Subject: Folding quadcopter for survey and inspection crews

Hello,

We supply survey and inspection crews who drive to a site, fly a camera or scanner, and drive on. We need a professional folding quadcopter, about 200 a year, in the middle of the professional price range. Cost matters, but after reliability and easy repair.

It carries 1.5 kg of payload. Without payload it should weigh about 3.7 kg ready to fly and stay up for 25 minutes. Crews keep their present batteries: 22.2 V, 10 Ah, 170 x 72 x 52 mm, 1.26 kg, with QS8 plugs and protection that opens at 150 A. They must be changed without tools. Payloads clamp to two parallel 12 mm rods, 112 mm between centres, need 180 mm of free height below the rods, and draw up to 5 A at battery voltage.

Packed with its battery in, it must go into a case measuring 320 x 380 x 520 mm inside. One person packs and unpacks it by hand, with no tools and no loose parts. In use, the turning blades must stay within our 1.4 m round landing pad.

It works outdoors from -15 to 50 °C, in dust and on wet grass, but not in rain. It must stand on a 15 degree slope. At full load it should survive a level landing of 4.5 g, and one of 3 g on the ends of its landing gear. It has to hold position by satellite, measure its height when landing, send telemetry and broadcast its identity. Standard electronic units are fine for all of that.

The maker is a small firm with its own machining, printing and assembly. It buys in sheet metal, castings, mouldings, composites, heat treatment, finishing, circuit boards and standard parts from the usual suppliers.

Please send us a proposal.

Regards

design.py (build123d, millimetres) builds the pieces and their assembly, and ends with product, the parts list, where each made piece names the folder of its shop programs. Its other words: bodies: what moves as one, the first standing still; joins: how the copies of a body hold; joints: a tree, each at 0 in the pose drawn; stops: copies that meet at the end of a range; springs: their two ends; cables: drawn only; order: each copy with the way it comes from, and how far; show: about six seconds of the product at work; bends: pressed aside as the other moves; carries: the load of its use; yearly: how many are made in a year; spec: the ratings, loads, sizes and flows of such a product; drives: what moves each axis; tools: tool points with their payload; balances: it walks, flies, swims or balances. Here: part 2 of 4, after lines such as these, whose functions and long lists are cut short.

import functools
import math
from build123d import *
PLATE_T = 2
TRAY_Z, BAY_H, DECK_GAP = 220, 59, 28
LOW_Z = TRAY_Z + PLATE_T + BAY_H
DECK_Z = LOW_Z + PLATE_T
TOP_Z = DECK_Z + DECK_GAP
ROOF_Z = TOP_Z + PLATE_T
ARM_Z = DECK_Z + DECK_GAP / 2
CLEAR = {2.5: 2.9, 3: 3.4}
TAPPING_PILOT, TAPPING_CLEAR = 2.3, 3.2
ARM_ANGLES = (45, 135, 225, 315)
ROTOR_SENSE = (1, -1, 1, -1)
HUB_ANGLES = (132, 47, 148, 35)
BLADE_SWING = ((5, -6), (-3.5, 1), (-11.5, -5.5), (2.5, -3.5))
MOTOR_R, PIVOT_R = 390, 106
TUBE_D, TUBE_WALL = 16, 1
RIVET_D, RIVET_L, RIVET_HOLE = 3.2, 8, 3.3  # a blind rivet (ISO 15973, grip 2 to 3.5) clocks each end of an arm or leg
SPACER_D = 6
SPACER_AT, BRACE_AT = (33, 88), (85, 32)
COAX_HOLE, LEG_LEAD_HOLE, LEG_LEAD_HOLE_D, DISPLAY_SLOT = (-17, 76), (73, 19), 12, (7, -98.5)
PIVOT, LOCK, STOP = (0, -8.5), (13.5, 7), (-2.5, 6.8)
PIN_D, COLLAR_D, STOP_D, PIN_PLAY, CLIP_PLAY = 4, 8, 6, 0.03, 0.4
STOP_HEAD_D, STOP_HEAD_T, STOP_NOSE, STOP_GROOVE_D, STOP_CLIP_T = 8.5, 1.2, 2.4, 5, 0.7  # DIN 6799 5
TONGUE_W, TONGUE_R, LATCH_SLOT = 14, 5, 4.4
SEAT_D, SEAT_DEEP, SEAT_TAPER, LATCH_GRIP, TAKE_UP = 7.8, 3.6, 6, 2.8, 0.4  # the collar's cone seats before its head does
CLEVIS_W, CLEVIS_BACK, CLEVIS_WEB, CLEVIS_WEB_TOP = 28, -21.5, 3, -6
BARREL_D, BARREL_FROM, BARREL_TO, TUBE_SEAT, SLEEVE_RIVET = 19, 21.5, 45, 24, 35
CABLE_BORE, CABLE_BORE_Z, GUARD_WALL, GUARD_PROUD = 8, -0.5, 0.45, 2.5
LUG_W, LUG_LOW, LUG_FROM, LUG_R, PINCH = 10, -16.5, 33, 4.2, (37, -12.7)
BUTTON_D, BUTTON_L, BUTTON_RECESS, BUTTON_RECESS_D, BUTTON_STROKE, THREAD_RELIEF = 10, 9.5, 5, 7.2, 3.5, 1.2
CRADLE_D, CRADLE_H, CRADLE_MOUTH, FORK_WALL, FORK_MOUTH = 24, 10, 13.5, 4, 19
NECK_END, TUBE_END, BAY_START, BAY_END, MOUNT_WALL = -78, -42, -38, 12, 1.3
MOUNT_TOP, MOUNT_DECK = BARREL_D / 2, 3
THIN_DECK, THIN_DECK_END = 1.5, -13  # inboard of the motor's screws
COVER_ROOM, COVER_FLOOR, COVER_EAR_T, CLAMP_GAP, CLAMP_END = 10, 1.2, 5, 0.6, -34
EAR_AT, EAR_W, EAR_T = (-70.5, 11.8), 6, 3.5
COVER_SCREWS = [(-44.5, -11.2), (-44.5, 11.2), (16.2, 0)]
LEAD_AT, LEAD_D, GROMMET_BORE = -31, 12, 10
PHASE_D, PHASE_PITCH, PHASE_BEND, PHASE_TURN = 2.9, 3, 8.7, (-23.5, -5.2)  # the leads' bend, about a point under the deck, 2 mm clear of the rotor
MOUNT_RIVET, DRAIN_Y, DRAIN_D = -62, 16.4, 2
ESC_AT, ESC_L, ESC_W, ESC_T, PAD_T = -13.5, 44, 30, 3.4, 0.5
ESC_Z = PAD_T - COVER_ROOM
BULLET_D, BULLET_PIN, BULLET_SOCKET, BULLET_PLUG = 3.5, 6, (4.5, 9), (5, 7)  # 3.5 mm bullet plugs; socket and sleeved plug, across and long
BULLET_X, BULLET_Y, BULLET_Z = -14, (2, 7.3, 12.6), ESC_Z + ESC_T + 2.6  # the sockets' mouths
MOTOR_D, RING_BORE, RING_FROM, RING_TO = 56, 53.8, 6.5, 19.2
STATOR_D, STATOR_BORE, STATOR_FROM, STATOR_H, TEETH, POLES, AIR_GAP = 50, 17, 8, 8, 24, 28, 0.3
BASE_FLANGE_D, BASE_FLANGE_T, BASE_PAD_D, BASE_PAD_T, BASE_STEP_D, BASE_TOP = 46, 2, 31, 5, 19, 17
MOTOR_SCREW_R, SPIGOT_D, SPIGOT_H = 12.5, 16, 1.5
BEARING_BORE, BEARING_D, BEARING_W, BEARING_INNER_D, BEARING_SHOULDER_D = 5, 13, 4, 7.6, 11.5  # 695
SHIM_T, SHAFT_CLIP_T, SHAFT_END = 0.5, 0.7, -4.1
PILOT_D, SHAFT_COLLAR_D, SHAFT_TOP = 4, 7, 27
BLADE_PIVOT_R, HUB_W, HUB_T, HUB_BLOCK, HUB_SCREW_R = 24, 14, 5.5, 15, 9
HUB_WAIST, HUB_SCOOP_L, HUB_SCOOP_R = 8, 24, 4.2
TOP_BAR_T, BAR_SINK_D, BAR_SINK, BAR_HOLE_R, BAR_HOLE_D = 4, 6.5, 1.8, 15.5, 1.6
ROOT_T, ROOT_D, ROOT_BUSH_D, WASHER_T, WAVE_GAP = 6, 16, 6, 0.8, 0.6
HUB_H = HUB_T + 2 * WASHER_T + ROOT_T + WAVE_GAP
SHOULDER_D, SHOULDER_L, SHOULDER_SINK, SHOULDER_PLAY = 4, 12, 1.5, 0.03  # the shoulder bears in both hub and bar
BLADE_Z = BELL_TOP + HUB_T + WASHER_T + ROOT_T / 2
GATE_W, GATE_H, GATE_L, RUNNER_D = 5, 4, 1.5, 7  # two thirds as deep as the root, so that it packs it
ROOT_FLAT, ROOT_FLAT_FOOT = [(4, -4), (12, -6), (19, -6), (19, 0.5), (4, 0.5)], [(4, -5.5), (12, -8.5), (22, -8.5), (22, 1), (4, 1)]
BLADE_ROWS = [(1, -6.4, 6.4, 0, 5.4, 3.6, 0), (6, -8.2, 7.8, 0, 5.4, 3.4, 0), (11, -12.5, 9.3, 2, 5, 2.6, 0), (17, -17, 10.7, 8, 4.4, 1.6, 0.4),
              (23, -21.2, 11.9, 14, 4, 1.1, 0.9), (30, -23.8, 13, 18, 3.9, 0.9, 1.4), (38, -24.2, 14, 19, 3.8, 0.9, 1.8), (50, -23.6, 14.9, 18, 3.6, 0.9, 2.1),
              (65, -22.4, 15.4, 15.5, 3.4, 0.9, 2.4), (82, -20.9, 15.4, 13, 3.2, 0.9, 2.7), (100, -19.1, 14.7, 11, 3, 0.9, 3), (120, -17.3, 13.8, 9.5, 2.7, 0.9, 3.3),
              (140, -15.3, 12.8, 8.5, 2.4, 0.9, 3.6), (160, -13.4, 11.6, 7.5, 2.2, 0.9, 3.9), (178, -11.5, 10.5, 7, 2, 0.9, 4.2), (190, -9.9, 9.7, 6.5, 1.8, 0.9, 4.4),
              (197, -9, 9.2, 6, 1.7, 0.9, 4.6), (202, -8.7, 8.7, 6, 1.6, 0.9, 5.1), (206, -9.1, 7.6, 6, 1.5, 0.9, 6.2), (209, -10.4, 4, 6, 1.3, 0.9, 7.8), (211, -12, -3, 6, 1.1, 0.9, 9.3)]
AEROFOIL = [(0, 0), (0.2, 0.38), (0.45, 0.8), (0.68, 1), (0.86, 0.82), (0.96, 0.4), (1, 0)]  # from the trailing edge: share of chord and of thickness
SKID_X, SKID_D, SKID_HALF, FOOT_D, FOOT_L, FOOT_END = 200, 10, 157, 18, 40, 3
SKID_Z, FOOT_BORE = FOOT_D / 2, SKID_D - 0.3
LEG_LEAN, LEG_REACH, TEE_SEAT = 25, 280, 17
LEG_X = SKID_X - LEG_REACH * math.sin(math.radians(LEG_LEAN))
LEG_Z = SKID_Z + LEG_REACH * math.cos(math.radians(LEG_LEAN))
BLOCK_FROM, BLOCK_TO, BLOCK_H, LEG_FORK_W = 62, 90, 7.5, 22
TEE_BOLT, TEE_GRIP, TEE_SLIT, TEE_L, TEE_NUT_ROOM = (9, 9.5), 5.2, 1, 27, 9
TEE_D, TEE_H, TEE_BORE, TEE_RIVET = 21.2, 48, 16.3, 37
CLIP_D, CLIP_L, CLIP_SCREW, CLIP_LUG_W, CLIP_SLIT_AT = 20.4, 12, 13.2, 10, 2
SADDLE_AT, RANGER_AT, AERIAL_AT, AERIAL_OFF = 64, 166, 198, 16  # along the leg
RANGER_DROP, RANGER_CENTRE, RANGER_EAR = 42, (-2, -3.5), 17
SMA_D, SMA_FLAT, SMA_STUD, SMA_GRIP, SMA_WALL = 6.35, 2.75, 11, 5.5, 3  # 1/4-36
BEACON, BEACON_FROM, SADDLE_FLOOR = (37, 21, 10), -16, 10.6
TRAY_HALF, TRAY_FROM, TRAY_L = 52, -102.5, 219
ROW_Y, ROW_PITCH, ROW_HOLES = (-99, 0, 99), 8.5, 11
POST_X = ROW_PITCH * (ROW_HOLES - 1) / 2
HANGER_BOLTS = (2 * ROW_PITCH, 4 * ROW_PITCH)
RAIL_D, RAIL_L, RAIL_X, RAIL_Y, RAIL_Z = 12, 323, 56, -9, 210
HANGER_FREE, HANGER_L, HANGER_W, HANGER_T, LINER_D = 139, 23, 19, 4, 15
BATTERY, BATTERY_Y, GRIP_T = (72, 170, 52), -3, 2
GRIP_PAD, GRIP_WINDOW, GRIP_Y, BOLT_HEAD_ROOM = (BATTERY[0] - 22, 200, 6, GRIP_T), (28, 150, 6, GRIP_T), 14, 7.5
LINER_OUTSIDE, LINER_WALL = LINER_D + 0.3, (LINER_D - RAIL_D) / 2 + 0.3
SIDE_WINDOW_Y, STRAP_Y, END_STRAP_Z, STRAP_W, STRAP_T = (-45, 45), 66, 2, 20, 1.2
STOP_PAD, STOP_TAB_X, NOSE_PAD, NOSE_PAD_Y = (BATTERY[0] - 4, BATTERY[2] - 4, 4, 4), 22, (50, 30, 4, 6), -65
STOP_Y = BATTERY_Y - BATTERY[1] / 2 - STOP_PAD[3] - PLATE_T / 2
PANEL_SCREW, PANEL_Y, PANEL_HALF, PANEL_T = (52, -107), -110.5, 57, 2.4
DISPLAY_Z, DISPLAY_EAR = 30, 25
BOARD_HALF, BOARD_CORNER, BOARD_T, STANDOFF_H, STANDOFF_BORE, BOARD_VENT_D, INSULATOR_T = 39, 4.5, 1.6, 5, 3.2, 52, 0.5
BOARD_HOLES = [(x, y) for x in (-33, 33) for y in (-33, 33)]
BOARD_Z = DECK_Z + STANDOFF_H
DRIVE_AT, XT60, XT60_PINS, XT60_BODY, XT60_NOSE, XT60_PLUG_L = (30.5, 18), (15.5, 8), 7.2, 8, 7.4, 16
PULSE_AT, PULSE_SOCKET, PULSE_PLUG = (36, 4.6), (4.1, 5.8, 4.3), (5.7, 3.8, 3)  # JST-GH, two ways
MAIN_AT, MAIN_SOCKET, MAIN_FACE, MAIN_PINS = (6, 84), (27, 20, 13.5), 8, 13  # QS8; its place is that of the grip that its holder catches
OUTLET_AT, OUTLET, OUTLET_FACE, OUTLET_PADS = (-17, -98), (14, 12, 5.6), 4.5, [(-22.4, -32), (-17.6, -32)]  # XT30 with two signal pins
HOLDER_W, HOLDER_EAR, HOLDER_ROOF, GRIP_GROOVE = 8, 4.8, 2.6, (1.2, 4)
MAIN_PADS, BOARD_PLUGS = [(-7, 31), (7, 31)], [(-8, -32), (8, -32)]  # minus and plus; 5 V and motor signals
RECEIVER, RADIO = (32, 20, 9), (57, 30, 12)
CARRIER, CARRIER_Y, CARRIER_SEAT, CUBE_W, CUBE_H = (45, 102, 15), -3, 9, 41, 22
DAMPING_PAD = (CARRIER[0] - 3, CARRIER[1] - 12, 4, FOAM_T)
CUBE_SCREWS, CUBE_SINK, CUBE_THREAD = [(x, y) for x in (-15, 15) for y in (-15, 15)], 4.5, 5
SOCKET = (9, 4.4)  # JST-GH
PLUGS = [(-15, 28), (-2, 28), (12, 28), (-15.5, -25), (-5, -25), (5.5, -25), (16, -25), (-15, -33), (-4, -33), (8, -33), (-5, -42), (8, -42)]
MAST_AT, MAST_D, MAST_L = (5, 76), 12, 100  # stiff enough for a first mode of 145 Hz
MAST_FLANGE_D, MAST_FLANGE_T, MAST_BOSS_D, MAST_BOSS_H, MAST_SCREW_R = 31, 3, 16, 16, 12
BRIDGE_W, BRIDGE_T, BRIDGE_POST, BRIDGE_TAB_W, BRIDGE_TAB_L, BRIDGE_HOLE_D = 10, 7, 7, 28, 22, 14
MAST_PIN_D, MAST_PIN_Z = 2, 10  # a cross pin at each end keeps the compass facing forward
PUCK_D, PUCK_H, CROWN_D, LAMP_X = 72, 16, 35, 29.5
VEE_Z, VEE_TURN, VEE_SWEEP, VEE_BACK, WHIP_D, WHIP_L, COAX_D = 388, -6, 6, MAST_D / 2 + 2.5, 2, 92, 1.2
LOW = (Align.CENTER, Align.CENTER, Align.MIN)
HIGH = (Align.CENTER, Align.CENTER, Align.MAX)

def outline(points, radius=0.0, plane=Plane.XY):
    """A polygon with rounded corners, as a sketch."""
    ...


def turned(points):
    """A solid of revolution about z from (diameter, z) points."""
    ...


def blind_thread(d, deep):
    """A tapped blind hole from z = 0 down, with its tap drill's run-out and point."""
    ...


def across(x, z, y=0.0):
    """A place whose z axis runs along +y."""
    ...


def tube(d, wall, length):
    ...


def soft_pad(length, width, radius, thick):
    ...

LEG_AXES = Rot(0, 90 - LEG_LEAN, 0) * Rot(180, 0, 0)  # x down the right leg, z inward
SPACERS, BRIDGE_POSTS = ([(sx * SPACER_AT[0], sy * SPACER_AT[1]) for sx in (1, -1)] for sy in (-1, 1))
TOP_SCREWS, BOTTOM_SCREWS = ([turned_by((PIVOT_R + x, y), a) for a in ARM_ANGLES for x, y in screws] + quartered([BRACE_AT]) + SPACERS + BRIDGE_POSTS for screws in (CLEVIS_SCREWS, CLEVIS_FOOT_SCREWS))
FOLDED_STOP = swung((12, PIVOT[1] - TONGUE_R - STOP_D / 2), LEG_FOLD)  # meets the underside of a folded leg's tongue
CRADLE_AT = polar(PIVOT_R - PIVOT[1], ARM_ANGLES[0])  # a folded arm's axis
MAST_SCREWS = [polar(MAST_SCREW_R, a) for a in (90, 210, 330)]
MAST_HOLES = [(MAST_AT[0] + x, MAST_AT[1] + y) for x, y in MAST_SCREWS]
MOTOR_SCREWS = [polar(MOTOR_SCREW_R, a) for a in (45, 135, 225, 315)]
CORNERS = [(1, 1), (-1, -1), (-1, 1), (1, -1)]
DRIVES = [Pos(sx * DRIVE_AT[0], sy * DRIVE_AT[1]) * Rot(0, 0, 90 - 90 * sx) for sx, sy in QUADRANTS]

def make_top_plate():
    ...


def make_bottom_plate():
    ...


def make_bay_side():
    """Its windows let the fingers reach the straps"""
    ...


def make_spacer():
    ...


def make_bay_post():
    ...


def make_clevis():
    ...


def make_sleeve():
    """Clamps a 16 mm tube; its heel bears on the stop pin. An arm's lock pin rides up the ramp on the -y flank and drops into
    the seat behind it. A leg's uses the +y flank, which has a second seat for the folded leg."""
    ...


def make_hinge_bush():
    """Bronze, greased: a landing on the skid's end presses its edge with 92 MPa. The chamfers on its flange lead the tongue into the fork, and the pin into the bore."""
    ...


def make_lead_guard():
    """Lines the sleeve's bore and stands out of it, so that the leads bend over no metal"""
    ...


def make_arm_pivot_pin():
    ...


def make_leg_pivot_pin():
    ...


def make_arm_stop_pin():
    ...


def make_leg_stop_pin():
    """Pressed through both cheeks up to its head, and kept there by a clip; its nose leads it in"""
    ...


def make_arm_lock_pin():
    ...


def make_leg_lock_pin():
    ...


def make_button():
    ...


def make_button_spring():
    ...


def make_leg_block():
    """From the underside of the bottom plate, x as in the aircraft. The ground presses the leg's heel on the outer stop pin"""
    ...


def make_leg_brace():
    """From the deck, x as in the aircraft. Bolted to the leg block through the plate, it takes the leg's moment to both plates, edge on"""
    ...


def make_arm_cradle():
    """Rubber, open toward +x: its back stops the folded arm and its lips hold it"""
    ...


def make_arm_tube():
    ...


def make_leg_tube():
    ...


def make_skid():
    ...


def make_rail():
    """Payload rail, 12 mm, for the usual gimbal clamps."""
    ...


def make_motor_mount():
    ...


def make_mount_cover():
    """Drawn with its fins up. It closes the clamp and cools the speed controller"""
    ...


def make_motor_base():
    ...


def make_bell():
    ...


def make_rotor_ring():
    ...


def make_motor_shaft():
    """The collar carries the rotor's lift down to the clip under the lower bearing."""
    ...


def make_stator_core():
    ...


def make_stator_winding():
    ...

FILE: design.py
def make_magnet_set():
    outer = RING_BORE / 2 - 0.03
    with BuildPart() as part:
        with BuildSketch(Plane.XY.offset(RING_FROM + 0.5)):
            Circle(outer)
            Circle(STATOR_D / 2 + AIR_GAP, mode=Mode.SUBTRACT)
        extrude(amount=BASE_TOP - RING_FROM - 0.5)
        with Locations((0, 0, RING_FROM + 1.5)), PolarLocations(outer, POLES):  # gaps between the magnets, above their spacer cage
            Box(6, 1.2, BASE_TOP, align=LOW, mode=Mode.SUBTRACT)
    return part.part


# ---------------------------------------------------------------- propellers
def make_hub():
    with BuildPart() as part:
        with BuildSketch():
            SlotCenterToCenter(2 * BLADE_PIVOT_R, HUB_W)
        extrude(amount=HUB_T)
        with BuildSketch():
            Rectangle(2 * HUB_BLOCK, HUB_W)
        extrude(amount=HUB_H)
        with BuildSketch(), GridLocations(0, HUB_WAIST + 2 * HUB_SCOOP_R, 1, 2):
            SlotOverall(HUB_SCOOP_L, 2 * HUB_SCOOP_R)
        extrude(amount=HUB_H, mode=Mode.SUBTRACT)
        Hole(PILOT_D / 2)
        with PolarLocations(HUB_SCREW_R, 2):
            Hole(CLEAR[3] / 2)
        with Locations((0, 0, HUB_T)), PolarLocations(BLADE_PIVOT_R, 2):
            CounterBoreHole(1.5, SHOULDER_D / 2, SHOULDER_SINK)
    return part.part


def make_hub_bar():
    with BuildPart() as part:
        with BuildSketch():
            SlotCenterToCenter(2 * BLADE_PIVOT_R, HUB_W)
        extrude(amount=TOP_BAR_T)
        Hole(PILOT_D / 2)
        for r, d in ((HUB_SCREW_R, CLEAR[3]), (BLADE_PIVOT_R, SHOULDER_D)):
            with Locations((0, 0, TOP_BAR_T)), PolarLocations(r, 2):
                CounterBoreHole(d / 2, BAR_SINK_D / 2, BAR_SINK)
        with PolarLocations(BAR_HOLE_R, 2):
            Hole(BAR_HOLE_D / 2)
    return part.part


def blade_stations(count=44):
    """The rows at even steps, on curves that never overshoot them."""
    steps = [math.dist(a[:3], b[:3]) ** 0.6 for a, b in zip(BLADE_ROWS, BLADE_ROWS[1:])]
    rates = [[(v - u) / h for u, v in zip(a, b)] for a, b, h in zip(BLADE_ROWS, BLADE_ROWS[1:], steps)]
    slopes = [rates[0], *([2 * p * q / (p + q) if p * q > 0 else 0 for p, q in zip(a, b)] for a, b in zip(rates, rates[1:])), rates[-1]]
    rows = []
    for i in range(count):
        s, k = i * sum(steps) / (count - 1), 0
        while k < len(steps) - 1 and s > steps[k]:
            s, k = s - steps[k], k + 1
        t, h = s / steps[k], steps[k]
        rows.append([(1 + 2 * t) * (1 - t) ** 2 * a + t * (1 - t) ** 2 * h * p + t * t * (3 - 2 * t) * b + t * t * (t - 1) * h * q
                     for a, b, p, q in zip(BLADE_ROWS[k], BLADE_ROWS[k + 1], slopes[k], slopes[k + 1])])
    return rows


def blade_chord(row):
    """Trailing and leading edge of a row, at the middle of their lands."""
    x, back, front, angle, thick, edge, rise = row
    return [Vector(x, y, rise + y * math.tan(math.radians(angle))) for y in (back, front)]


def blade_section(row):
    x, back, front, angle, thick, edge, rise = row
    a, b = blade_chord(row)
    belly = 0.5 * max(0.0, 1 - x / 40) + 0.04  # the root is even above and below, the aerofoil nearly flat underneath
    upper, lower = ([a + (b - a) * u + Vector(0, 0, side * (edge / 2 + share * (thick - edge) * h)) for u, h in AEROFOIL] for side, share in ((1, 1 - belly), (-1, belly)))
    return Wire([Edge.make_spline(upper, parameters=list(range(len(upper)))), Edge.make_line(upper[-1], lower[-1]),
                 Edge.make_spline(lower[::-1], parameters=list(range(len(lower)))), Edge.make_line(lower[0], upper[0])])


def gate_section():
    """Across the gate at the crown of the root's eye, with draft from the parting."""
    y, z = GATE_W / 2, GATE_H / 2
    return outline([(-y, 0), (0.2 - y, -z), (y - 0.2, -z), (y, 0), (y - 0.2, z), (0.2 - y, z)], plane=Plane.YZ.offset(-ROOT_D / 2))


@functools.cache
def make_blade_ccw():
    with BuildPart() as part:
        add(Solid.make_loft([blade_section(row) for row in blade_stations()]))
        add(turned([(0, -ROOT_T / 2), (ROOT_D - 0.3, -ROOT_T / 2), (ROOT_D, -0.6), (ROOT_D, 0.6), (ROOT_D - 0.3, ROOT_T / 2), (0, ROOT_T / 2)]))
        loft([outline(ROOT_FLAT_FOOT, plane=Plane.XY.offset(0.2)), outline(ROOT_FLAT, plane=Plane.XY.offset(ROOT_T / 2 - 0.1))], ruled=True)  # the eye's flat runs out into the twist
        extrude(gate_section(), 2, dir=(1, 0, 0))  # the land on which the gate is sawn off
        Hole(ROOT_BUSH_D / 2)
    return part.part


def make_root_bush():
    return make_ring(SHOULDER_D + 0.02, ROOT_BUSH_D, ROOT_T)


def make_blade_cw():
    with BuildPart() as part:
        add(mirror(make_blade_ccw(), Plane.XZ, mode=Mode.PRIVATE))
    return part.part


# ---------------------------------------------------------------- landing gear
def make_skid_tee():
    """y along the skid, z up the leg. The leg is bonded and riveted in a closed socket; under its floor two bolts draw the skid's seat shut."""
    y, z = TEE_BOLT
    with BuildPart() as part:
        with Locations(across(0, 0)):
            Cylinder(SKID_D / 2 + 2.6, TEE_L)
        add(turned([(0, z - 3), (2 * TEE_GRIP - 1, z - 3), (TEE_D, TEE_SEAT - 1), (TEE_D, TEE_H - 3), (TEE_D - 2, TEE_H), (0, TEE_H)]))
        with BuildSketch(Plane.YZ):
            Rectangle(TEE_L, TEE_SEAT - 2, align=(Align.CENTER, Align.MIN))
            with Locations((0, TEE_SEAT - 2)):
                Trapezoid(TEE_L, 12, 68, align=(Align.CENTER, Align.MIN))
        extrude(amount=TEE_GRIP, both=True)
        Box(TEE_SLIT, 60, TEE_SEAT - 2.5, align=LOW, mode=Mode.SUBTRACT)
        with Locations(across(0, 0)):
            Hole(SKID_D / 2)
        with Locations((0, 0, TEE_SEAT)):
            add(turned([(0, 0), (TEE_BORE, 0), (TEE_BORE, TEE_H - TEE_SEAT - 0.8), (TEE_BORE + 0.6, TEE_H - TEE_SEAT), (0, TEE_H - TEE_SEAT)]), mode=Mode.SUBTRACT)
        with Locations(*[Pos(side * TEE_GRIP, s * y, z) * Rot(0, 90 * side, 0) for side in (1, -1) for s in (1, -1)]):
            Cylinder(TEE_NUT_ROOM / 2 + 0.1, 10, align=LOW, mode=Mode.SUBTRACT)
        with Locations(*[Pos(0, s * y, z) * Rot(0, 90, 0) for s in (1, -1)]):
            Hole(CLEAR[3] / 2)
        with Locations(Pos(BARREL_D / 2, 0, TEE_RIVET) * Rot(0, 90, 0)):
            Cylinder(3.6, 5, align=LOW, mode=Mode.SUBTRACT)
            Cylinder(RIVET_HOLE / 2, 5, align=HIGH, mode=Mode.SUBTRACT)
    return part.part


def foot_core(beyond=0.1):
    """The foot's bore with its lead-in."""
    mouth = SKID_D + 1.2
    return turned([(0, FOOT_END), (FOOT_BORE, FOOT_END), (FOOT_BORE, FOOT_L - 1.5), (mouth, FOOT_L), (mouth, FOOT_L + beyond), (0, FOOT_L + beyond)])


def make_foot():
    """Three ribs; pushed on over the skid's end."""
    rib = FOOT_L / 3
    with BuildPart() as part:
        Cylinder(FOOT_D / 2, FOOT_L, align=LOW)
        fillet(part.edges().filter_by(GeomType.CIRCLE), 2)
        with Locations(*[(0, 0, k * rib) for k in (1, 2)]):
            Torus(FOOT_D / 2 + 0.9, 2.1, mode=Mode.SUBTRACT)
        add(foot_core(), mode=Mode.SUBTRACT)
    return part.part


def leg_collar():
    """A slit collar about x, with its lugs and screw toward +z."""
    with BuildPart() as part:
        with BuildSketch(Plane.YZ):
            Circle(CLIP_D / 2)
            RectangleRounded(CLIP_LUG_W, CLIP_SCREW + 3.6, 1.2, align=(Align.CENTER, Align.MIN))
            Circle(TUBE_D / 2, mode=Mode.SUBTRACT)
            with Locations((CLIP_SLIT_AT, 0)):
                Rectangle(1.2, 40, align=(Align.CENTER, Align.MIN), mode=Mode.SUBTRACT)
        extrude(amount=CLIP_L / 2, both=True)
        with Locations(across(0, CLIP_SCREW, CLIP_SLIT_AT)):
            Hole(TAPPING_PILOT / 2)
            Cylinder(TAPPING_CLEAR / 2, 10, align=LOW, mode=Mode.SUBTRACT)
    return part.part


def make_beacon_saddle():
    """Carries the identification beacon on the left leg; its walls run up beside the sleeve and guard the lead."""
    end = BEACON_FROM + BEACON[0]
    with BuildPart() as part:
        add(leg_collar())
        with Locations((BEACON_FROM + BEACON[0] / 2, 0, -SADDLE_FLOOR)):
            Box(BEACON[0], BEACON[1] + 1, 2.2, align=LOW)
        for side in (-1, 1):
            wall = [(-40, -8.4), (end, -8.4), (end, -SADDLE_FLOOR - BEACON[2] + 1), (BEACON_FROM, -SADDLE_FLOOR - BEACON[2] + 1), (-40, -12)]
            extrude(outline(wall, 1.2, Plane.XZ.offset(side * (BEACON[1] / 2 + 1.1))), 0.8, both=True)
    return part.part


def make_ranger_bracket():
    """Plumb, about the middle of its collar on the right leg; holds the rangefinder level."""
    cx, cy = RANGER_CENTRE
    with BuildPart() as part:
        with Locations(LEG_AXES):
            add(leg_collar())
        extrude(outline([(-11.5, -10), (-6.2, -7.5), (-1, -RANGER_DROP), (-10, -RANGER_DROP)], plane=Plane.XZ.offset(-2.5)), 2, both=True)
        with BuildSketch(Plane.XY.offset(-RANGER_DROP)):
            add(outline([(cx + x, cy + y) for x, y in ((8.5, -14), (8.5, 14), (0, 22.5), (-8.5, 14), (-8.5, -14), (0, -22.5))], 3.5))
            with Locations((cx, cy - RANGER_EAR), (cx, cy + RANGER_EAR)):
                Circle(1.35, mode=Mode.SUBTRACT)
        extrude(amount=-3)
    return part.part


def sma_section(play=0.0):
    """The jack's stud with the flat, toward +x, that keeps it from turning."""
    with BuildSketch() as sketch:
        Circle(SMA_D / 2 + play)
        with Locations((SMA_FLAT + play, 0)):
            Rectangle(SMA_D, SMA_D, align=(Align.MIN, Align.CENTER), mode=Mode.SUBTRACT)
    return sketch.sketch


def make_aerial_clip():
    """Carries the telemetry antenna's bulkhead jack on the right leg."""
    with BuildPart() as part:
        with Locations(Rot(-90, 0, 0)):
            add(leg_collar())
        with BuildSketch(Plane.YZ.offset(1)):
            with Locations((0, -AERIAL_OFF + 2.5)):
                RectangleRounded(14, 17, 4)
            Circle(CLIP_D / 2 - 1, mode=Mode.SUBTRACT)
            with Locations((0, -AERIAL_OFF)):
                add(sma_section(0.15), mode=Mode.SUBTRACT)
        extrude(amount=SMA_WALL)
    return part.part


# ---------------------------------------------------------------- battery bay
def make_hanger_a():
    """From the underside of the tray, x and y as at its rear right corner."""
    drop, y0 = TRAY_Z - RAIL_Z, HANGER_FREE / 2
    with BuildPart() as part:
        extrude(outline([(12.5, ROW_Y[2] + 3.5), (12.5, y0 + 13), (RAIL_X + HANGER_W / 2, y0 + 13), (RAIL_X + HANGER_W / 2, ROW_Y[2] + 3.5)], 2), HANGER_T, dir=(0, 0, -1))
        with BuildSketch(Plane.XZ.offset(-y0)):
            with Locations((RAIL_X, -drop)):
                Circle(HANGER_W / 2)
                Rectangle(HANGER_W, drop, align=(Align.CENTER, Align.MIN))
        extrude(amount=-HANGER_L)
        extrude(outline([(20, -HANGER_T), (RAIL_X, -HANGER_T), (RAIL_X - 7, -drop - 4)], plane=Plane.XZ.offset(-y0 - 17)), 1.5, both=True)
        with BuildSketch(Plane.XY.offset(-CRADLE_H - 1)):  # holds the cradle of the folded arm
            with Locations(CRADLE_AT):
                Circle(CRADLE_D / 2 + FORK_WALL)
                Rectangle(CRADLE_AT[0] - RAIL_X, HANGER_L - 2, align=(Align.MAX, Align.CENTER))
                Circle(CRADLE_D / 2 - 1.5, mode=Mode.SUBTRACT)
            with Locations(Pos(*CRADLE_AT) * Rot(0, 0, ARM_ANGLES[0])):
                Rectangle(CRADLE_D, FORK_MOUTH, align=(Align.MIN, Align.CENTER), mode=Mode.SUBTRACT)
                with Locations((CRADLE_D / 2 - 2, 0)):
                    Rectangle(CRADLE_D, 2 * CRADLE_D, align=(Align.MIN, Align.CENTER), mode=Mode.SUBTRACT)
        extrude(amount=CRADLE_H + 1)
        with Locations(CRADLE_AT):
            Cylinder(CRADLE_D / 2, CRADLE_H, align=HIGH, mode=Mode.SUBTRACT)
        with Locations(across(RAIL_X, -drop, y0)):
            Cylinder(LINER_D / 2, HANGER_L, align=LOW, mode=Mode.SUBTRACT)
        with Locations(*[(x, ROW_Y[2]) for x in (*HANGER_BOLTS, POST_X)]):
            Hole(CLEAR[3] / 2)
    return part.part


def make_hanger_b():
    with BuildPart() as part:
        add(mirror(make_hanger_a(), Plane.YZ, mode=Mode.PRIVATE))
    return part.part


def make_rail_liner():
    """Squeezed between hanger and rail"""
    return tube(LINER_OUTSIDE, LINER_WALL, HANGER_L)


def make_front_panel():
    """From the tray's underside, x and y as in the aircraft."""
    high, back = LOW_Z - TRAY_Z, PANEL_Y + PANEL_T
    with BuildPart() as part:
        with Locations((0, PANEL_Y)):
            Box(2 * PANEL_HALF, PANEL_T, high, align=(Align.CENTER, Align.MIN, Align.MIN))
            Box(2 * PANEL_HALF, TRAY_FROM - PANEL_Y - 0.3, PANEL_T, align=(Align.CENTER, Align.MIN, Align.MIN))
        for side in (-1, 1):
            with Locations((side * (PANEL_HALF - 4.5), PANEL_Y, high)):
                Box(9, 7.7, 10, align=(Align.CENTER, Align.MIN, Align.MAX))
            with Locations((side * (PANEL_HALF - 1), PANEL_Y)):
                Box(2, 7.7, high, align=(Align.CENTER, Align.MIN, Align.MIN))
            with Locations((side * PANEL_SCREW[0], PANEL_SCREW[1], high)):  # for an M3 heat-set insert
                Hole(2, 7.5)
            with Locations(across(side * DISPLAY_EAR, DISPLAY_Z, back)):
                Cylinder(3.5, 5, align=LOW)
            with Locations(across(side * DISPLAY_EAR, DISPLAY_Z, back + 5)):
                Hole(0.85, 6.2)
        with BuildSketch(Plane.XZ.offset(-back)):
            with Locations((0, DISPLAY_Z)):
                RectangleRounded(32, 18, 2)
        extrude(amount=PANEL_T, mode=Mode.SUBTRACT)
    return part.part


def make_grip_pad():
    """Keeps the battery from sliding, and carries it over the bolt heads at the bay's mouth"""
    with BuildPart() as part:
        add(soft_pad(*GRIP_PAD))
        add(soft_pad(*GRIP_WINDOW), mode=Mode.SUBTRACT)
        with Locations(*[(s * HANGER_BOLTS[0], ROW_Y[2] - GRIP_Y) for s in (-1, 1)]):
            Hole(BOLT_HEAD_ROOM / 2)
    return part.part


def make_stop_pad():
    return soft_pad(*STOP_PAD)


def make_nose_pad():
    """Under the bottom plate, it presses the pack's nose down"""
    return soft_pad(*NOSE_PAD)

def plug_holder(size):
    """Straps a socket on the bottom plate; its ribs stand in the socket's grips and take the plug's push and pull"""
    (wide, _, high), (deep, long) = size, GRIP_GROOVE
    with BuildPart() as part:
        with BuildSketch():
            SlotCenterToCenter(wide + 2 * HOLDER_EAR, HOLDER_W)
        extrude(amount=high + HOLDER_ROOF)
        with BuildSketch():
            Rectangle(wide + 0.4, 2 * HOLDER_W)
            with GridLocations(wide + 0.4, 0, 2, 1):
                Rectangle(2 * deep, long - 0.3, mode=Mode.SUBTRACT)
        extrude(amount=high, mode=Mode.SUBTRACT)
        with PolarLocations(wide / 2 + HOLDER_EAR, 2):
            Hole(TAPPING_PILOT / 2)
    return part.part


def make_plug_holder():
    return plug_holder(MAIN_SOCKET)


def make_outlet_holder():
    return plug_holder(OUTLET)


# ---------------------------------------------------------------- power board and roof
def make_power_board():
    """Shares the battery among four drives and the payload, measures current and voltage, and steps down to 5 V"""
    with BuildPart() as part:
        with BuildSketch() as sketch:
            Rectangle(2 * BOARD_HALF, 2 * BOARD_HALF)
            chamfer(sketch.vertices(), BOARD_CORNER)
        extrude(amount=BOARD_T)
        with Locations(*BOARD_HOLES):
            Hole(1.6)
        with Locations(*MAIN_PADS):  # for 6 mm2 leads
            Hole(2.2)
        with Locations(*DRIVES), GridLocations(0, XT60_PINS, 1, 2):
            Hole(1.35)
        with Locations(*OUTLET_PADS):  # for 0.75 mm2 leads
            Hole(0.8)
    return part.part


def make_board_insulator():
    """Keeps the power board's underside from the carbon deck; open round the standoffs and over the vent, whose edge it covers"""
    with BuildPart() as part:
        add(soft_pad(2 * BOARD_HALF, 2 * BOARD_HALF, BOARD_CORNER, INSULATOR_T))
        Hole(BOARD_VENT_D / 2 - 1)
        with Locations(*BOARD_HOLES):
            Hole(SPACER_D / 2 + 0.3)
    return part.part


def make_board_standoff():
    return make_ring(STANDOFF_BORE, SPACER_D, STANDOFF_H)


def make_damping_pad():
    return soft_pad(*DAMPING_PAD)


def make_mast_flange():
    """One is the mast's foot, one the seat of the satellite receiver"""
    with BuildPart() as part:
        add(turned([(MAST_D + 0.1, 0), (MAST_FLANGE_D, 0), (MAST_FLANGE_D, MAST_FLANGE_T), (MAST_BOSS_D, MAST_FLANGE_T), (MAST_BOSS_D, MAST_BOSS_H - 0.5), (MAST_BOSS_D - 1, MAST_BOSS_H),
                    (MAST_D + 0.9, MAST_BOSS_H), (MAST_D + 0.1, MAST_BOSS_H - 0.4)]))
        with Locations(*MAST_SCREWS):
            Hole(CLEAR[3] / 2)
        with Locations(Pos(0, 0, MAST_PIN_Z) * Rot(0, 90, 0)):
            Hole(MAST_PIN_D / 2)
    return part.part


def make_mast_bridge():
    """From the top plate's underside, x and y as in the aircraft. It spaces the plates at the rear and takes the mast's moment to both, edge on,
    so that the mast rings above the blades' beat in hover"""
    x, y = SPACER_AT
    with BuildPart() as part:
        with BuildSketch() as plan:
            with Locations((0, y)):
                Rectangle(2 * x + BRIDGE_POST, BRIDGE_W)
            with Locations((MAST_AT[0], y)):
                Rectangle(BRIDGE_TAB_W, BRIDGE_TAB_L, align=(Align.CENTER, Align.MAX))
            fillet([v for v in plan.vertices() if abs(v.X) > x], 2)
            fillet([v for v in plan.vertices() if abs(v.X) < x - BRIDGE_POST], 4.2)
        extrude(amount=-BRIDGE_T)
        with BuildSketch(), Locations(*BRIDGE_POSTS):
            RectangleRounded(BRIDGE_POST, BRIDGE_W, 2)
        extrude(amount=-DECK_GAP)
        with Locations(MAST_AT):
            Hole(BRIDGE_HOLE_D / 2)
        with Locations(*MAST_HOLES):
            Hole(1.5)
        with Locations(*[place for p in BRIDGE_POSTS for place in (Pos(*p), Pos(*p, -DECK_GAP) * Rot(180, 0, 0))]):
            add(blind_thread(3, 7), mode=Mode.SUBTRACT)
    return part.part


WHIP_SEATS = [Pos(0, VEE_BACK) * Rot(0, 0, a) * Rot(0, 90, 0) * Pos(0, 0, 4) for a in (VEE_SWEEP, 180 - VEE_SWEEP)]


def make_whip_holder():
    """Bonded on the mast; holds the receiver's two antennas, whose leads are laid in through the slit underneath"""
    with BuildPart() as part:
        Cylinder(MAST_D / 2 + 2.5, 10)
        with Locations((0, VEE_BACK / 2 + 1.5)):
            Box(10, VEE_BACK + 3, 6)
        with Locations(*WHIP_SEATS):
            Cylinder(2.8, 12, align=LOW)
        with Locations(*WHIP_SEATS):
            Cylinder(WHIP_D / 2 + 0.1, 12, align=LOW, mode=Mode.SUBTRACT)
            with Locations((-COAX_D / 2 - 0.1, 0, 4)):
                Box(8, COAX_D + 0.3, 18, align=(Align.MIN, Align.CENTER, Align.CENTER), mode=Mode.SUBTRACT)
        Hole(MAST_D / 2 + 0.1)
    return part.part


# ---------------------------------------------------------------- bought units
def rounded_block(size, radius, edge=0.0):
    with BuildPart() as part:
        with BuildSketch():
            RectangleRounded(size[0], size[1], radius)
        extrude(amount=size[2])
        if edge:
            fillet(part.edges().group_by(Axis.Z)[-1], edge)
    return part.part


def make_speed_controller():
    """Its supply and pulse leads are soldered on at -x; three bullet sockets on its board take the motor's leads."""
    with BuildPart() as part:
        add(rounded_block((ESC_L, ESC_W, 1), 2))  # heat spreader
        with Locations((0, 0, 1)):
            with GridLocations(7.5, 8, 3, 2):  # transistors
                Box(6, 5, 1, align=LOW)
        with Locations((0, 0, 2)):
            add(rounded_block((ESC_L, ESC_W, ESC_T - 2), 2))  # board
        with Locations((-15, 10, ESC_T)):
            Box(6, 6, 1, align=LOW)
        with Locations(Pos(8, -6, ESC_T + 2.9) * Rot(0, 90, 0)):  # capacitor
            Cylinder(3.2, 12)
        with Locations(*[Pos(BULLET_X - ESC_AT, y, BULLET_Z - ESC_Z) * Rot(0, -90, 0) for y in BULLET_Y]):
            Cylinder(BULLET_SOCKET[0] / 2, BULLET_SOCKET[1], align=LOW)
            Box(3, 2, BULLET_SOCKET[1], align=(Align.MAX, Align.CENTER, Align.MIN))  # solder
            Cylinder(BULLET_D / 2, BULLET_PIN + 0.5, align=LOW, mode=Mode.SUBTRACT)
    return part.part


def make_phase_plug():
    """Sleeved, with its sprung pin toward -z. It passes the grommet on its lead."""
    pin, (d, length) = BULLET_D + 0.04, BULLET_PLUG
    return turned([(0, -BULLET_PIN), (pin - 1, -BULLET_PIN), (pin, 1 - BULLET_PIN), (pin, 0), (d, 0), (d, length - 2), (PHASE_D + 0.6, length), (0, length)])


def make_thermal_pad():
    return rounded_block((ESC_L, ESC_W, PAD_T), 2)


def make_grommet(bore, hole, wall):
    rim = hole + 2.5
    return turned([(bore, -1), (rim, -1), (rim, 0), (hole, 0), (hole, wall), (rim, wall), (rim, wall + 1), (bore, wall + 1)])


def make_lead_seal():
    """Sealant, run into the grommet round the three phase leads; it holds them down, clear of the rotor"""
    with BuildPart() as part:
        add(turned([(0, -THIN_DECK - 1), (GROMMET_BORE - 0.05, -THIN_DECK - 1), (GROMMET_BORE - 0.05, 1.03), (LEAD_D, 1.03), (LEAD_D - 1, 2.4), (LEAD_D / 2, 4), (0, 4.4)]))
        with Locations(*[across(PHASE_TURN[0] - LEAD_AT, PHASE_TURN[1], k * PHASE_PITCH) for k in (-1, 0, 1)]):
            Torus(PHASE_BEND, PHASE_D / 2, mode=Mode.SUBTRACT)
    return part.part


def make_cable_tie():
    """About x, round the right leg and the two leads beside it"""
    with BuildPart() as part:
        with BuildSketch(Plane.YZ):
            SlotCenterToCenter(6, TUBE_D + 2)
            with Locations((0, TUBE_D / 2)):
                Rectangle(4.5, 4, align=(Align.CENTER, Align.MIN))
            SlotCenterToCenter(6, TUBE_D, mode=Mode.SUBTRACT)
        extrude(amount=1.25, both=True)
    return part.part


def make_marker_band():
    return tube(TUBE_D + 0.8, 0.4, 14)


def make_battery():
    with BuildPart() as part:
        Box(*BATTERY, align=LOW)
        fillet(part.edges(), 4)
    return part.part


def strap(half):
    """A closed band about the y axis; half: its inside from y = 0 to the pack's round corner."""
    with BuildPart() as part:
        with BuildSketch() as sketch:
            Polygon(*half, *[(-x, y) for x, y in half[::-1]], align=None)
            fillet(sketch.vertices().group_by(Axis.Y)[-1], 4)
            inner = sketch.sketch_local
            offset(amount=STRAP_T)
            add(inner, mode=Mode.SUBTRACT)
        extrude(amount=STRAP_W)
    return part.part


def make_strap():
    """From the tray's underside, round tray, end strap and pack, near the bay's mouth."""
    side, floor = BATTERY[0] / 2, PLATE_T + GRIP_T
    over = floor + END_STRAP_Z + STRAP_W
    return strap([(side + STRAP_T, 0), (side + STRAP_T, over), (side, over + 3), (side, floor + BATTERY[2])])


def make_end_strap():
    """Round the stop and along the pack's sides; closed over its rear end, it draws the pack on to the stop."""
    return strap([(BATTERY[0] / 2, 0), (BATTERY[0] / 2, PLATE_T + STOP_PAD[3] + BATTERY[1])])


def socket(size, face, deep):
    """About its grips, with its mouth at y = face."""
    wide, long, high = size
    with BuildPart() as part:
        with Locations((0, face)):
            Box(wide, long, high, align=(Align.CENTER, Align.MAX, Align.MIN))
        with Locations((0, face, high / 2)):
            Box(wide - 3, deep, high - 2, align=(Align.CENTER, Align.MAX, Align.CENTER), mode=Mode.SUBTRACT)
        with GridLocations(wide, 0, 2, 1):
            Box(2 * GRIP_GROOVE[0], GRIP_GROOVE[1], high, align=LOW, mode=Mode.SUBTRACT)
    return part.part


def make_battery_socket():
    return socket(MAIN_SOCKET, MAIN_FACE, 10)


def make_payload_socket():
    return socket(OUTLET, OUTLET_FACE, 6)


def make_battery_plug():
    wide, _, high = MAIN_SOCKET
    with BuildPart() as part:
        Box(wide, 16, high, align=(Align.CENTER, Align.MIN, Align.MIN))
        chamfer(part.edges().filter_by(Axis.Y), 1.5)
        with Locations((0, 0, high / 2)):
            Box(wide - 2.95, 10, high - 1.95, align=(Align.CENTER, Align.MAX, Align.CENTER))
    return part.part


def xt60_section(inset, x):
    """Across the connector at x; the two bevels key it."""
    y, z = XT60[0] / 2 - inset, XT60[1] / 2 - inset
    points = [(-y, -0.4 * z), (0.6 * z - y, -z), (y, -z), (y, z), (0.6 * z - y, z), (-y, 0.4 * z)]
    return outline([(u, v + XT60[1] / 2) for u, v in points], plane=Plane.YZ.offset(x))


def make_drive_socket():
    """About its two pins on the board's top, with its nose toward +x."""
    with BuildPart() as part:
        extrude(xt60_section(0, -1.8), XT60_BODY + 1.8)
        extrude(xt60_section(0.9, XT60_BODY), XT60_NOSE)
        with GridLocations(0, XT60_PINS, 1, 2):
            Cylinder(1.3, BOARD_T + 1, align=HIGH)
    return part.part


def make_drive_plug():
    with BuildPart() as part:
        extrude(xt60_section(0, XT60_BODY), XT60_PLUG_L)
        extrude(xt60_section(0.925, XT60_BODY), XT60_NOSE, mode=Mode.SUBTRACT)
    return part.part


def make_pulse_socket():
    """On the board's top, with its mouth toward +x."""
    with BuildPart() as part:
        Box(*PULSE_SOCKET, align=LOW)
        with Locations((-1, 0, PULSE_SOCKET[2] / 2)):
            Box(*PULSE_PLUG, align=(Align.MIN, Align.CENTER, Align.CENTER), mode=Mode.SUBTRACT)
    return part.part


def make_pulse_plug():
    with BuildPart() as part:
        with Locations((-1, 0, PULSE_SOCKET[2] / 2)):
            Box(PULSE_PLUG[0], PULSE_PLUG[1] + 0.05, PULSE_PLUG[2] + 0.05, align=(Align.MIN, Align.CENTER, Align.CENTER))
    return part.part


def make_carrier():
    with BuildPart() as part:
        with Locations((0, CARRIER_Y)):
            add(rounded_block(CARRIER, 3, 1))
        with Locations((0, 0, CARRIER_SEAT)):
            Box(60, CUBE_W + 0.6, 10, align=LOW, mode=Mode.SUBTRACT)
        with Locations(*[(x, y, CARRIER[2] - 3) for x, y in PLUGS]):
            Box(*SOCKET, 5, align=LOW, mode=Mode.SUBTRACT)
        with Locations(*[Pos(*p) * Rot(180, 0, 0) for p in CUBE_SCREWS]):
            CounterBoreHole(CLEAR[2.5] / 2, 2.5, CUBE_SINK)
        with Locations((0, CARRIER_Y + CARRIER[1] / 2, CARRIER_SEAT)):  # the step for the servo rail
            Box(38, 18, 10, align=LOW, mode=Mode.SUBTRACT)
        with Locations((0, CARRIER_Y + CARRIER[1] / 2 - 5, CARRIER_SEAT)), GridLocations(2.54, 0, 14, 1):
            Box(1.6, 6.5, 5, align=LOW)
    return part.part


def make_autopilot():
    with BuildPart() as part:
        add(rounded_block((CUBE_W, CUBE_W, CUBE_H), 5, 1.5))
        with Locations(*CUBE_SCREWS):
            Cylinder(1.25, CUBE_THREAD, align=LOW, mode=Mode.SUBTRACT)
    return part.part


def make_signal_plug():
    return rounded_block((SOCKET[0], SOCKET[1] + 0.05, 5.5), 0.4)


def make_puck():
    with BuildPart() as part:
        add(turned([(0, 0), (PUCK_D - 6, 0), (PUCK_D, 3), (PUCK_D, 9), (PUCK_D - 5, 12), (CROWN_D + 3, PUCK_H - 1.5), (CROWN_D, PUCK_H), (0, PUCK_H)]))
        with Locations((-LAMP_X, 0, 10), (LAMP_X, 0, 10)):
            Box(7.5, 7.5, 10, align=LOW, mode=Mode.SUBTRACT)
        with Locations((0, -CROWN_D / 2 - 5, 12)):  # safety button
            Cylinder(3, 3.2, align=LOW)
        with Locations(*[(x, -y) for x, y in MAST_SCREWS]):
            Cylinder(1.5, 7, align=LOW, mode=Mode.SUBTRACT)
    return part.part


def make_puck_lamp():
    return rounded_block((7.5, 7.5, 3.2), 0.5, 0.4)


def make_whip():
    return turned([(0, 0), (WHIP_D, 0), (WHIP_D, WHIP_L - 6), (WHIP_D + 0.8, WHIP_L - 5.5), (WHIP_D + 0.8, WHIP_L), (0, WHIP_L)])


def make_arming_switch():
    return turned([(0, -14), (7, -14), (7, 0), (9.5, 0), (9.5, 1.5), (6.5, 1.5), (6.5, 3.5), (5, 4.5), (0, 4.5)])


def make_panel_nut(bore, across_flats):
    with BuildPart() as part:
        with BuildSketch():
            RegularPolygon(across_flats / 2, 6, major_radius=False)
            Circle(bore / 2, mode=Mode.SUBTRACT)
        extrude(amount=2)
    return part.part


def make_receiver():
    return rounded_block(RECEIVER, 2, 1)


def make_radio():
    return rounded_block(RADIO, 2, 1)


def make_beacon():
    return rounded_block(BEACON, 1.5, 1)


def make_display():
    """Its screen faces -z."""
    with BuildPart() as part:
        add(rounded_block((40, 26, 7), 2))
        with BuildSketch(Plane.XY.offset(5)):
            SlotCenterToCenter(2 * DISPLAY_EAR, 7)
            with PolarLocations(DISPLAY_EAR, 2):
                Circle(1.2, mode=Mode.SUBTRACT)
        extrude(amount=2)
    return part.part


def make_ranger():
    """Hangs from z = 0, with its two lenses down."""
    with BuildPart() as part:
        with BuildSketch():
            SlotCenterToCenter(2 * RANGER_EAR, 7, rotation=90)
        extrude(amount=-6)
        with BuildSketch():
            RectangleRounded(15, 25, 3)
        extrude(amount=-13)
        with Locations((0, -6, -13), (0, 6, -13)):
            Cylinder(5.4, 3, align=HIGH)
        with Locations((0, -RANGER_EAR), (0, RANGER_EAR)):
            Hole(1.25)
    return part.part


def make_aerial_jack():
    """Right-angle SMA bulkhead jack, 1/4-36, with its stud along +z."""
    with BuildPart() as part:
        with Locations(across(0, -5)):
            Cylinder(5.2, 14)
        chamfer(part.edges().filter_by(GeomType.CIRCLE), 1)
        Box(10, 10, 3, align=HIGH)
        Box(20, 20, 5, align=LOW, mode=Mode.SUBTRACT)
        with BuildSketch():
            add(sma_section(), rotation=90)
        extrude(amount=SMA_STUD)
    return part.part


def make_aerial():
    return turned([(SMA_D, 0), (8.5, 0), (8.5, 14), (6, 24), (5, 88), (3, 90), (0, 90), (0, SMA_GRIP), (SMA_D, SMA_GRIP)])


# ---------------------------------------------------------------- standard parts
def screw(d, length, head, key, shank=None):
    """head: its outline above z = 0; key: across the flats of the socket."""
    top = head[-1][1]
    with BuildPart() as part:
        add(turned([(0, -length), *(shank or [(0.78 * d, -length), (d, 0.12 * d - length), (d, 0)]), *head, (0, top)]))
        with BuildSketch(Plane.XY.offset(top)):
            RegularPolygon(key / 2, 6, major_radius=False)
        extrude(amount=-0.55 * top, mode=Mode.SUBTRACT)
    return part.part


def make_button_screw(length):
    return screw(3, length, [(5.7, 0), (5.7, 0.25), (5.2, 0.66), (4.1, 1.25), (2.6, 1.65)], 2)


def make_cap_screw(d, length):
    head = {2.5: 4.5, 3: 5.5}[d]
    return screw(d, length, [(head, 0), (head, 0.9 * d), (0.91 * head, d)], d - 0.5)


def make_shoulder_screw():
    end, d = SHOULDER_L + HUB_T - SHOULDER_SINK, SHOULDER_D - SHOULDER_PLAY
    return screw(3, end, [(6, 0), (6, 2.7), (5.4, 3)], 2, [(2.4, -end), (3, 0.3 - end), (3, -SHOULDER_L), (d, -SHOULDER_L), (d, 0)])


def make_spring_pin(hole, length):
    """A coiled pin, squeezed into its hole."""
    d, bore, tip = hole + 0.04, 0.6 * hole, 0.9 * hole
    return turned([(bore, 0), (tip, 0), (d, 0.7), (d, length - 0.7), (tip, length), (bore, length)])


def make_rivet():
    """A blind rivet as it is set, with its head on z = 0."""
    grip, end = (BARREL_D - TUBE_D) / 2 + TUBE_WALL + 0.2, 1.5 - RIVET_L
    return turned([(0, end), (RIVET_D, end), (RIVET_D, -grip - 2.2), (4.4, -grip - 1.5), (4.4, -grip - 0.25), (RIVET_D, -grip), (RIVET_D, 0), (6.4, 0), (6.4, 0.2), (4.4, 0.8), (1.8, 1), (1.8, -1), (0, -1)])


def make_tapping_screw(d, length):
    head, high = {2.2: (4.2, 1.8), 2.9: (5.5, 2.4)}[d]
    with BuildPart() as part:
        add(turned([(0, -length), (0.2 * d, -length), (d, 0.8 * d - length), (d, 0), (head, 0), (head, 0.58 * high), (0.66 * head, high), (0, high)]))
        with Locations((0, 0, high)), PolarLocations(0, 2, 0, 180):
            Box(0.5 * head, 0.6, 0.5 * high, align=HIGH, mode=Mode.SUBTRACT)
    return part.part


def make_lock_nut():
    with BuildPart() as part:
        with BuildSketch():
            RegularPolygon(2.75, 6, major_radius=False)
        extrude(amount=2.4)
        add(turned([(0, 2.4), (5.2, 2.4), (4.4, 4), (0, 4)]))
        Hole(1.5)
    return part.part


def make_ring(bore, outside, width):
    return tube(outside, (outside - bore) / 2, width)


def make_e_clip(groove, outside, thick):
    with BuildPart() as part:
        with BuildSketch():
            Circle(outside / 2)
            Circle(groove / 2, mode=Mode.SUBTRACT)
            Polygon((0, -0.42 * groove), (outside, -0.6 * groove), (outside, 0.6 * groove), (0, 0.42 * groove), align=None, mode=Mode.SUBTRACT)
        extrude(amount=thick)
    return part.part


def make_insert():
    return turned([(3, -4), (4, -4), (4, 0), (3, 0)])


# ---------------------------------------------------------------- places
FLIP, ALONG_X = Rot(180, 0, 0), Rot(0, 90, 0)
SIDES = [Rot(0, 0, 0), Rot(0, 0, 180)]
HINGES = [Rot(0, 0, a) * Pos(PIVOT_R, 0, ARM_Z) for a in ARM_ANGLES]
LEGS = [side * Pos(LEG_X, 0, LEG_Z) * LEG_AXES for side in SIDES]
LEG_HINGES = [place * FLIP for place in LEGS]  # z outward: the legs fold inward, against the ground's push
FOLDS = [(place, CLEVIS_W) for place in HINGES] + [(place, LEG_FORK_W) for place in LEG_HINGES]
LATCHES = [(place * across(*LOCK), CLEVIS_W) for place in HINGES] + [(place * across(*LOCK) * FLIP, LEG_FORK_W) for place in LEG_HINGES]  # z from head to button
FAR_RIVETS = [MOTOR_R - PIVOT_R + MOUNT_RIVET] * len(HINGES) + [LEG_REACH - TEE_RIVET] * len(LEGS)
CRADLES = [Rot(0, 0, a) * Pos(PIVOT_R - PIVOT[1], 0, TRAY_Z - CRADLE_H) for a in ARM_ANGLES]
MOUNTS = [Rot(0, 0, a) * Pos(MOTOR_R, 0, ARM_Z) for a in ARM_ANGLES]
MOTORS = [place * Pos(0, 0, MOUNT_TOP) for place in MOUNTS]
ROTORS = [place * Rot(0, 0, hub - a) for place, hub, a in zip(MOTORS, HUB_ANGLES, ARM_ANGLES)]
ROOTS = [place * Rot(0, 0, 180 * k) * Pos(BLADE_PIVOT_R, 0, BLADE_Z) for place in ROTORS for k in (0, 1)]
SWINGS = [swing for pair in BLADE_SWING for swing in pair]
BLADES = [(place * Rot(0, 0, swing), ROTOR_SENSE[k // 2]) for k, (place, swing) in enumerate(zip(ROOTS, SWINGS))]
TEES = [place * Pos(LEG_REACH, 0, 0) * Rot(0, -90, 0) for place in LEG_HINGES]
HANGER_HOLES = [(sx * x, sy * ROW_Y[2]) for sx, sy in CORNERS for x in HANGER_BOLTS]
SADDLE, AERIAL_CLIP = LEGS[1] * Pos(SADDLE_AT, 0, 0), LEGS[0] * Pos(AERIAL_AT, 0, 0)
RANGER_BRACKET = Pos((LEGS[0] * Pos(RANGER_AT, 0, 0)).position)
COLLARS = [SADDLE, RANGER_BRACKET * LEG_AXES, AERIAL_CLIP * Rot(-90, 0, 0)]
RANGER = RANGER_BRACKET * Pos(*RANGER_CENTRE, -RANGER_DROP - 3)
JACK = AERIAL_CLIP * Pos(1 + SMA_WALL, 0, -AERIAL_OFF) * Rot(0, -90, 0)
DISPLAY = across(0, TRAY_Z + DISPLAY_Z, PANEL_Y + PANEL_T)
MAST_FOOT, MAST_TOP = Pos(*MAST_AT, ROOF_Z), Pos(*MAST_AT, ROOF_Z + MAST_L)
VEE = Pos(*MAST_AT, VEE_Z) * Rot(0, 0, VEE_TURN)
MAST_FLANGES = [MAST_FOOT, MAST_TOP * FLIP]
LEG_GROMMETS = [Pos(sx * LEG_LEAD_HOLE[0], sy * LEG_LEAD_HOLE[1], LOW_Z) for sx, sy in ((1, 1), (1, -1), (-1, -1))]
MAIN_PLACE, OUTLET_PLACE = Pos(*MAIN_AT, DECK_Z), Pos(*OUTLET_AT, DECK_Z) * Rot(0, 0, 180)
ON_BOARD = Pos(0, 0, BOARD_Z + BOARD_T)
STOP_FACE = Pos(0, STOP_Y + PLATE_T / 2, TRAY_Z + PLATE_T) * Rot(90, 0, 0)
BATTERY_Z = TRAY_Z + PLATE_T + GRIP_T

if __name__ == "__main__":
    m3x8, m3x10, m3x12, m3x14, m3x16, m3x20 = (make_button_screw(length) for length in (8, 10, 12, 14, 16, 20))
    pinch_screw, tee_bolt, ear_screw, cover_screw = make_cap_screw(3, 10), make_cap_screw(3, 16), make_cap_screw(2.5, 8), make_cap_screw(2.5, 10)
    tapping_screw, display_screw, shoulder_screw, nut, insert = make_tapping_screw(2.9, 9.5), make_tapping_screw(2.2, 6.5), make_shoulder_screw(), make_lock_nut(), make_insert()
    pivot_clip, stop_clip, shaft_clip, shim = make_e_clip(3.2, 7, 0.6), make_e_clip(STOP_GROOVE_D, 11, STOP_CLIP_T), make_e_clip(4, 9, SHAFT_CLIP_T), make_ring(BEARING_BORE + 0.1, 7, SHIM_T)
    inner_ring, outer_ring = make_ring(BEARING_BORE, BEARING_INNER_D, BEARING_W), make_ring(BEARING_INNER_D + 0.5, BEARING_D, BEARING_W)
    blade_washer, wave_washer, arm_stop, leg_stop = make_ring(4.3, 9, WASHER_T), make_ring(4.3, 9, 0.5), make_arm_stop_pin(), make_leg_stop_pin()
    spacer, post, bay_side, standoff, liner = make_spacer(), make_bay_post(), make_bay_side(), make_board_standoff(), make_rail_liner()
    clevis, sleeve, bush, button, spring = make_clevis(), make_sleeve(), make_hinge_bush(), make_button(), make_button_spring()
    arm_pivot, leg_pivot, arm_lock, leg_lock = make_arm_pivot_pin(), make_leg_pivot_pin(), make_arm_lock_pin(), make_leg_lock_pin()
    arm_tube, leg_tube, skid, rail, band = make_arm_tube(), make_leg_tube(), make_skid(), make_rail(), make_marker_band()
    mount, cover, controller, thermal_pad, grommet = make_motor_mount(), make_mount_cover(), make_speed_controller(), make_thermal_pad(), make_grommet(GROMMET_BORE, LEAD_D, THIN_DECK)
    leg_grommet, cable_tie, lead_seal, lead_guard, rivet = make_grommet(4, LEG_LEAD_HOLE_D, PLATE_T), make_cable_tie(), make_lead_seal(), make_lead_guard(), make_rivet()
    drive_socket, drive_plug, pulse_socket, pulse_plug, phase_plug = make_drive_socket(), make_drive_plug(), make_pulse_socket(), make_pulse_plug(), make_phase_plug()
    base, core, winding, bell, ring, magnets, shaft = make_motor_base(), make_stator_core(), make_stator_winding(), make_bell(), make_rotor_ring(), make_magnet_set(), make_motor_shaft()
    hub, hub_bar, blade_ccw, blade_cw, root_bush = make_hub(), make_hub_bar(), make_blade_ccw(), make_blade_cw(), make_root_bush()
    leg_block, leg_brace, tee, tee_washer, foot, cradle = make_leg_block(), make_leg_brace(), make_skid_tee(), make_ring(3.2, 7, 0.5), make_foot(), make_arm_cradle()
    hanger_a, hanger_b, mast_flange, mast_pin, signal_plug, whip, lamp = make_hanger_a(), make_hanger_b(), make_mast_flange(), make_spring_pin(MAST_PIN_D, MAST_BOSS_D), make_signal_plug(), make_whip(), make_puck_lamp()
    assembly = Compound(children=[
        Pos(0, 0, LOW_Z) * make_bottom_plate(),  # Bottom plate-1
        Pos(0, 0, TOP_Z) * make_top_plate(),  # Top plate-1
        *[Pos(*p, DECK_Z) * spacer for p in SPACERS],  # Spacer
        Pos(0, 0, TOP_Z) * make_mast_bridge(),  # Mast bridge-1
        *[place * clevis for place in HINGES],  # Clevis
        *[Pos(*p, ROOF_Z) * m3x8 for p in TOP_SCREWS],  # Top screw, thread lock
        *[Pos(*p, LOW_Z) * FLIP * m3x8 for p in BOTTOM_SCREWS],  # Bottom screw, thread lock
        *[place * across(*STOP, -CLEVIS_W / 2) * arm_stop for place in HINGES],  # Arm stop pin
        *[place * across(*p, -LEG_FORK_W / 2) * leg_stop for place in LEG_HINGES for p in (STOP, FOLDED_STOP)],  # Leg stop pin
        *[place * across(*p, LEG_FORK_W / 2 + CLIP_PLAY + 0.02) * Rot(0, 0, 180) * stop_clip for place in LEG_HINGES for p in (STOP, FOLDED_STOP)],  # Stop clip
        *[place * sleeve for place, grip in FOLDS],  # Sleeve
        *[place * across(*PIVOT) * turn * Pos(0, 0, -TONGUE_W / 2) * bush for place, grip in FOLDS for turn in (Rot(0, 0, 0), FLIP)],  # Hinge bush
        *[place * across(*PINCH, -LUG_W / 2) * FLIP * pinch_screw for place, grip in FOLDS],  # Pinch screw, thread lock
        *[place * across(*PIVOT, -CLEVIS_W / 2) * arm_pivot for place in HINGES],  # Arm pivot pin
        *[place * across(*PIVOT, -LEG_FORK_W / 2) * leg_pivot for place in LEG_HINGES],  # Leg pivot pin
        *[place * across(*PIVOT, grip / 2 + CLIP_PLAY + 0.02) * Rot(0, 0, 180) * pivot_clip for place, grip in FOLDS],  # Pivot clip

        *[place * Pos(0, 0, -grip / 2 - TAKE_UP) * arm_lock for place, grip in LATCHES[:4]],  # Arm lock pin
        *[place * Pos(0, 0, -grip / 2 - TAKE_UP) * leg_lock for place, grip in LATCHES[4:]],  # Leg lock pin
        *[place * Pos(0, 0, grip / 2) * spring for place, grip in LATCHES],  # Button spring
        *[place * Pos(0, 0, grip / 2 + BUTTON_STROKE) * button for place, grip in LATCHES],  # Button
        *[place * Pos(-GUARD_PROUD, 0, CABLE_BORE_Z) * ALONG_X * lead_guard for place in HINGES],  # Lead guard
        *[place * Pos(x, 0, BARREL_D / 2) * rivet for (place, grip), far in zip(FOLDS, FAR_RIVETS) for x in (SLEEVE_RIVET, far)],  # Tube rivet
        *[place * Pos(TUBE_SEAT, 0, 0) * ALONG_X * arm_tube for place in HINGES],  # Arm tube
        *[place * Pos(NECK_END - 14.5, 0, 0) * ALONG_X * band for place in MOUNTS[2:]],  # Marker band
        *[place * mount for place in MOUNTS],  # Motor mount
        *[place * FLIP * cover for place in MOUNTS],  # Mount cover
        *[place * Pos(EAR_AT[0], s * EAR_AT[1], EAR_T) * ear_screw for place in MOUNTS for s in (-1, 1)],  # Clamp screw, thread lock
        *[place * Pos(*p, -COVER_EAR_T) * FLIP * cover_screw for place in MOUNTS for p in COVER_SCREWS],  # Cover screw, thread lock
        *[place * Pos(ESC_AT, 0, -COVER_ROOM) * thermal_pad for place in MOUNTS],  # Thermal pad
        *[place * Pos(ESC_AT, 0, ESC_Z) * controller for place in MOUNTS],  # Speed controller
        *[place * Pos(BULLET_X, y, BULLET_Z) * ALONG_X * phase_plug for place in MOUNTS for y in BULLET_Y],  # Phase plug
        *[place * Pos(LEAD_AT, 0, -THIN_DECK) * grommet for place in MOTORS],  # Grommet
        *[place * Pos(LEAD_AT, 0, 0) * lead_seal for place in MOTORS],  # Lead seal
        *[place * base for place in MOTORS],  # Motor base
        *[place * Pos(*p, -MOUNT_DECK) * FLIP * m3x8 for place in MOTORS for p in MOTOR_SCREWS],  # Motor screw, thread lock
        *[place * core for place in MOTORS],  # Motor stator
        *[place * winding for place in MOTORS],  # Stator winding
        *[place * Pos(0, 0, z) * outer_ring for place in MOTORS for z in (-SPIGOT_H, BASE_TOP - BEARING_W)],  # Bearing outer ring
